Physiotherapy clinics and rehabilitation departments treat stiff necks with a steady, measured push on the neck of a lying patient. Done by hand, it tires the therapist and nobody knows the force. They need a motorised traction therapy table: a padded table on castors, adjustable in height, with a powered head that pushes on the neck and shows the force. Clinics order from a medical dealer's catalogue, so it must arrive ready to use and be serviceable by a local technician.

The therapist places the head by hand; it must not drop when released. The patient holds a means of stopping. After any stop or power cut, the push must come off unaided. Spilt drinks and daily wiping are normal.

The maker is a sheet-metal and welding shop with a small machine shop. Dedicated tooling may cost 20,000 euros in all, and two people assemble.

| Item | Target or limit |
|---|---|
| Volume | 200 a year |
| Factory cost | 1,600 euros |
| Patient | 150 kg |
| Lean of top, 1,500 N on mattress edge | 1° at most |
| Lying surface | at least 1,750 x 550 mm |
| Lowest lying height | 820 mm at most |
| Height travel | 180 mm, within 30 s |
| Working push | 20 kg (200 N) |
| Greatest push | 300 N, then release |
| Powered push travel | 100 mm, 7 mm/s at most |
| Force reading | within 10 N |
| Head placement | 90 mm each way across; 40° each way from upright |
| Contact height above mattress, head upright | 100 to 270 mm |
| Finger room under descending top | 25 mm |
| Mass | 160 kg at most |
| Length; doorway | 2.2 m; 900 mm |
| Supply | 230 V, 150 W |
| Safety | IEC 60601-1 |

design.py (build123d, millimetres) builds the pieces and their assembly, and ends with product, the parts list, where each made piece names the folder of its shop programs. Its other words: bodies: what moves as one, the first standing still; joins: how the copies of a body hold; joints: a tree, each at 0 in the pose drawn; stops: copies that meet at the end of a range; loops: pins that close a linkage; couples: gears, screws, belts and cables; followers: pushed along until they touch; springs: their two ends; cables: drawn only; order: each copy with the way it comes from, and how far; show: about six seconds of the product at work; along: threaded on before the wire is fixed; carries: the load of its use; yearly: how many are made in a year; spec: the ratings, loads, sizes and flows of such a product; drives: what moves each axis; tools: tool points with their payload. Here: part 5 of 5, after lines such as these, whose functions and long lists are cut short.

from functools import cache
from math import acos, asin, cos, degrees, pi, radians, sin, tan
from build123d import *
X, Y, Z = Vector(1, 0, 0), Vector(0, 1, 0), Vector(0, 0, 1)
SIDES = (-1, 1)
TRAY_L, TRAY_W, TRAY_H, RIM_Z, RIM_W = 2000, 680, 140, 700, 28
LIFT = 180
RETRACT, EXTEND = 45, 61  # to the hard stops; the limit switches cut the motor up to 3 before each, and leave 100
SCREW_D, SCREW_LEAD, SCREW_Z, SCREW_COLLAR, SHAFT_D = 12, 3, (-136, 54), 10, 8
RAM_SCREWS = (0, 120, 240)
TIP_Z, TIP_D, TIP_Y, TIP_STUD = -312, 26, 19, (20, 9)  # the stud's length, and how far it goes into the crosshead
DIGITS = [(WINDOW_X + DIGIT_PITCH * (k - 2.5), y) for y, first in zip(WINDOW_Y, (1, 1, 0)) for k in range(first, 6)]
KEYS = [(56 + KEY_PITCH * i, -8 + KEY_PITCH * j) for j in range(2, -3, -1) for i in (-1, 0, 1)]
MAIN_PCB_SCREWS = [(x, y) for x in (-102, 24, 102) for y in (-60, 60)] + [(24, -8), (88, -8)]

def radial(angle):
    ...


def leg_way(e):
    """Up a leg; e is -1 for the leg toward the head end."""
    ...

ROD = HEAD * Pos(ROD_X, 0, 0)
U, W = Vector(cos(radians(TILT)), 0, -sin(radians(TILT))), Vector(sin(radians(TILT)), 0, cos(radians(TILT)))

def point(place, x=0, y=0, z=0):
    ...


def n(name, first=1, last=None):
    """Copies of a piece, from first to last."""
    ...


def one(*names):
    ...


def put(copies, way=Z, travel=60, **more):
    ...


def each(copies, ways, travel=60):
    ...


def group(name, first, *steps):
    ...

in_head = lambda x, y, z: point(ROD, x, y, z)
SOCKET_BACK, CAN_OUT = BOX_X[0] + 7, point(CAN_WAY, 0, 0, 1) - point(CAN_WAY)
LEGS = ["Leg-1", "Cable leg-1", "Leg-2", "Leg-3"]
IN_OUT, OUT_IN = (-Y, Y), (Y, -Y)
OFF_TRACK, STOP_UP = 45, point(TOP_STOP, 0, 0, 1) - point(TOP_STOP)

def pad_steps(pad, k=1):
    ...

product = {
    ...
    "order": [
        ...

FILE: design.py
        group("drive", n("Gear case"), put(one("Idler axle", "Case dowel"), W), put(["@motor"], -W), put(n("Motor screw", 1, 2), W), put(n("Idler gear"), W),
              put(n("Cell washer"), -W), put(n("Load cell"), -W), put(n("Cell screw"), W), put(["@screw"], W), put(n("Foot screw", 1, 4) + n("Lid screw", 1, 2), W),
              put(n("Motor can"), -W, 100), put(n("Grommet"), CAN_OUT, 10), put(n("Short set screw", 5), Y, 20), put(n("Load button"), -W), put(n("Junction box"), -W, 100), put(n("Box screw", 1, 2), -W),
              put(n("Head socket"), -U), put(n("Flange screw", 1, 2), -U), put(["@yoke"], -W, 100), put(n("Post screw", 1, 4), W),
              put(["@applicator"], -W), put(n("Applicator pin"), -U, 30), put(n("Hand wheel"), W, 30), put(n("Pinion screw", 2), U, 20)),
        group("head", ["@drive"], put(["@quill"], W, 96, lead=SCREW_LEAD, at=list(ROD.position)), put(["@switch strip"], -U), put(n("Ram"), W, 350),
              *each(n("Ram screw", 1, 3), [point(ROD, *radial(a)) - point(ROD) for a in RAM_SCREWS], 20),
              put(["@guide"], W, 270), put(n("Piston"), W, 150), put(n("Piston pin"), U, 40), put(n("Sleeve"), W, 270), put(n("Clamp block"), W, 280),
              put(n("Sleeve cap"), W), put(n("Cap pin"), Y), put(n("Dog screw", 2), Y, 20), put(n("Drag screw"), -Y, 20),
              put(n("Drag pad"), Y, 20), put(n("Drag spring"), Y, 20), put(n("Drag cup"), Y, 40), put(n("Clamp lever"), W), put(n("Clamp lever", 2), Y),
              put(n("Crossbar"), -Y, 360), put(n("Dog screw"), -W, 40), put(n("Stop pin"), W), put(n("Brake cone"), Y), put(n("Cone pin"), W)),
        # Gantry
        *[group(f"frame {k}", [hub], *[step for leg, e, j in zip(LEGS[2 * k - 2:], SIDES, (2 * k - 1, 2 * k)) for step in (
            group(f"leg {j}", [leg], put(n("Leg collar", j), leg_way(e), 500), put(n("Short set screw", j), inward, 20)), put([f"@leg {j}"], -leg_way(e)))],
            put(n("Socket screw", 2 * k - 1, 2 * k), Y)) for k, hub, inward in zip((1, 2), one("Near hub", "Far hub"), OUT_IN)],
        put(n("Foot plate", 1, 2), Z, 120), put(n("Plate screw", 1, 3), Y, 30), put(n("Plate screw", 4, 6), -Y, 30),
        put(["@frame 1"], -Y), put(n("Leg screw", 1, 4), -Y), put(["@head"], Y), put(["@frame 2"], Y), put(n("Leg screw", 5, 8), Y),
        put(n("Keeper screw"), -Z, 30), put(n("Tilt stud"), Y, 80), put(n("Spring washer"), Y, 80), put(n("Tilt spring"), Y, 80), put(n("Tilt nut"), Y),
        put(n("Spring cup"), Y, 80), put(n("Thrust bearing"), Y, 30), put(n("Tilt lever"), Y, 30), put(n("Leg grommet"), Y, 10),
        # Terminal and pendant
        group("terminal board", n("Terminal board"), put(n("LED digit", 1, len(DIGITS)) + n("Status lamp", 1, 4) + n("Terminal key", 1, len(KEYS)), -Y, 20)),
        group("terminal front", n("Terminal front"), put(n("Pane"), Y), put(["@terminal board"], Y), put(n("Board screw", 1, len(MAIN_PCB_SCREWS)), Y)),
        group("terminal rear", n("Terminal rear"), put(n("Insert", 1, 4), Y), put(n("Head socket", 2), Y), put(n("Flange screw", 3, 4), Y),
              put(n("Terminal stop"), STOP_UP), put(n("Terminal stop nut"), -STOP_UP, 35), put(n("Terminal bracket"), Y), put(n("Terminal screw", 1, 4), Y)),
        put(n("Terminal stand")), put(n("Stand screw", 1, 2)), put(["@terminal rear"]), put(n("Terminal screw", 5, 6), Y),
        # The leads are plugged into the board before the front shuts the terminal
        put(["@terminal front"], -Y), put(n("Shell screw", 1, 4), Y), put(n("Head plug"), -U), put(n("Head plug", 2), Y),
        group("pendant rear", n("Pendant rear"), put(n("Pendant clip"), Y), put(n("Pendant screw", 8), -Y), put(n("Pendant gasket"), -Y, 20)),
        group("pendant", n("Pendant front"), put(n("Key seal", 1, 4), -Y, 20), put(n("Pendant key", 1, 4), -Y, 20), put(n("Key nut", 1, 4), Y, 20), put(n("Pendant board"), Y),
              put(n("Pendant screw", 1, 2), Y), put(n("Cord guard"), Y), put(["@pendant rear"], Y), put(n("Pendant screw", 3, 7), Y)),
        put(["@pendant"], -Y),
        # Upholstery
        group("mattress", n("Mattress board"), put(n("Tee nut", 1, 4)), put(n("Mattress foam")), put(n("Mattress cover"), Z, 100)),
        {"put": ["@mattress"], "path": [[0, 0, 100], [2000, 0, 0]]}, put(n("Mattress screw", 1, 4), -Z, 160),
        put(n("Pillow tub")), *pad_steps("Pillow"), *pad_steps("Neck pad"), *pad_steps("Neck pad", 2), *pad_steps("Back pad"), *pad_steps("Foot pad"),
    ],
    "show": [{"move": {"lift": 150}, "seconds": 1.5}, {"move": {"tilt": -35, "cross": -60}, "seconds": 1}, {"move": {"depth": 85, "cross": 0}, "seconds": 1},
             {"move": {"stroke": EXTEND}, "seconds": 1}, {"move": {"stroke": -RETRACT}, "seconds": 1}, {"move": {"lift": 0, "tilt": 0, "depth": 0, "stroke": 0}, "seconds": 1.5}],
    "spec": {"grams": 145000, "size": [TRAY_L, None, None], "volts": 230, "watts": 150,
             "loads": [{"on": "Applicator-1", "newtons": 300, "way": list(W), "at": list(in_head(0, 0, TIP_Z))}],
             "work": [{"drive": "stroke", "by": "motor", "out": "stroke", "travel": 100, "newtons": 300, "rated": 500},
                      {"drive": "lift", "by": "motor", "out": "lift", "travel": LIFT, "newtons": 1500, "rated": 6000}]},
}
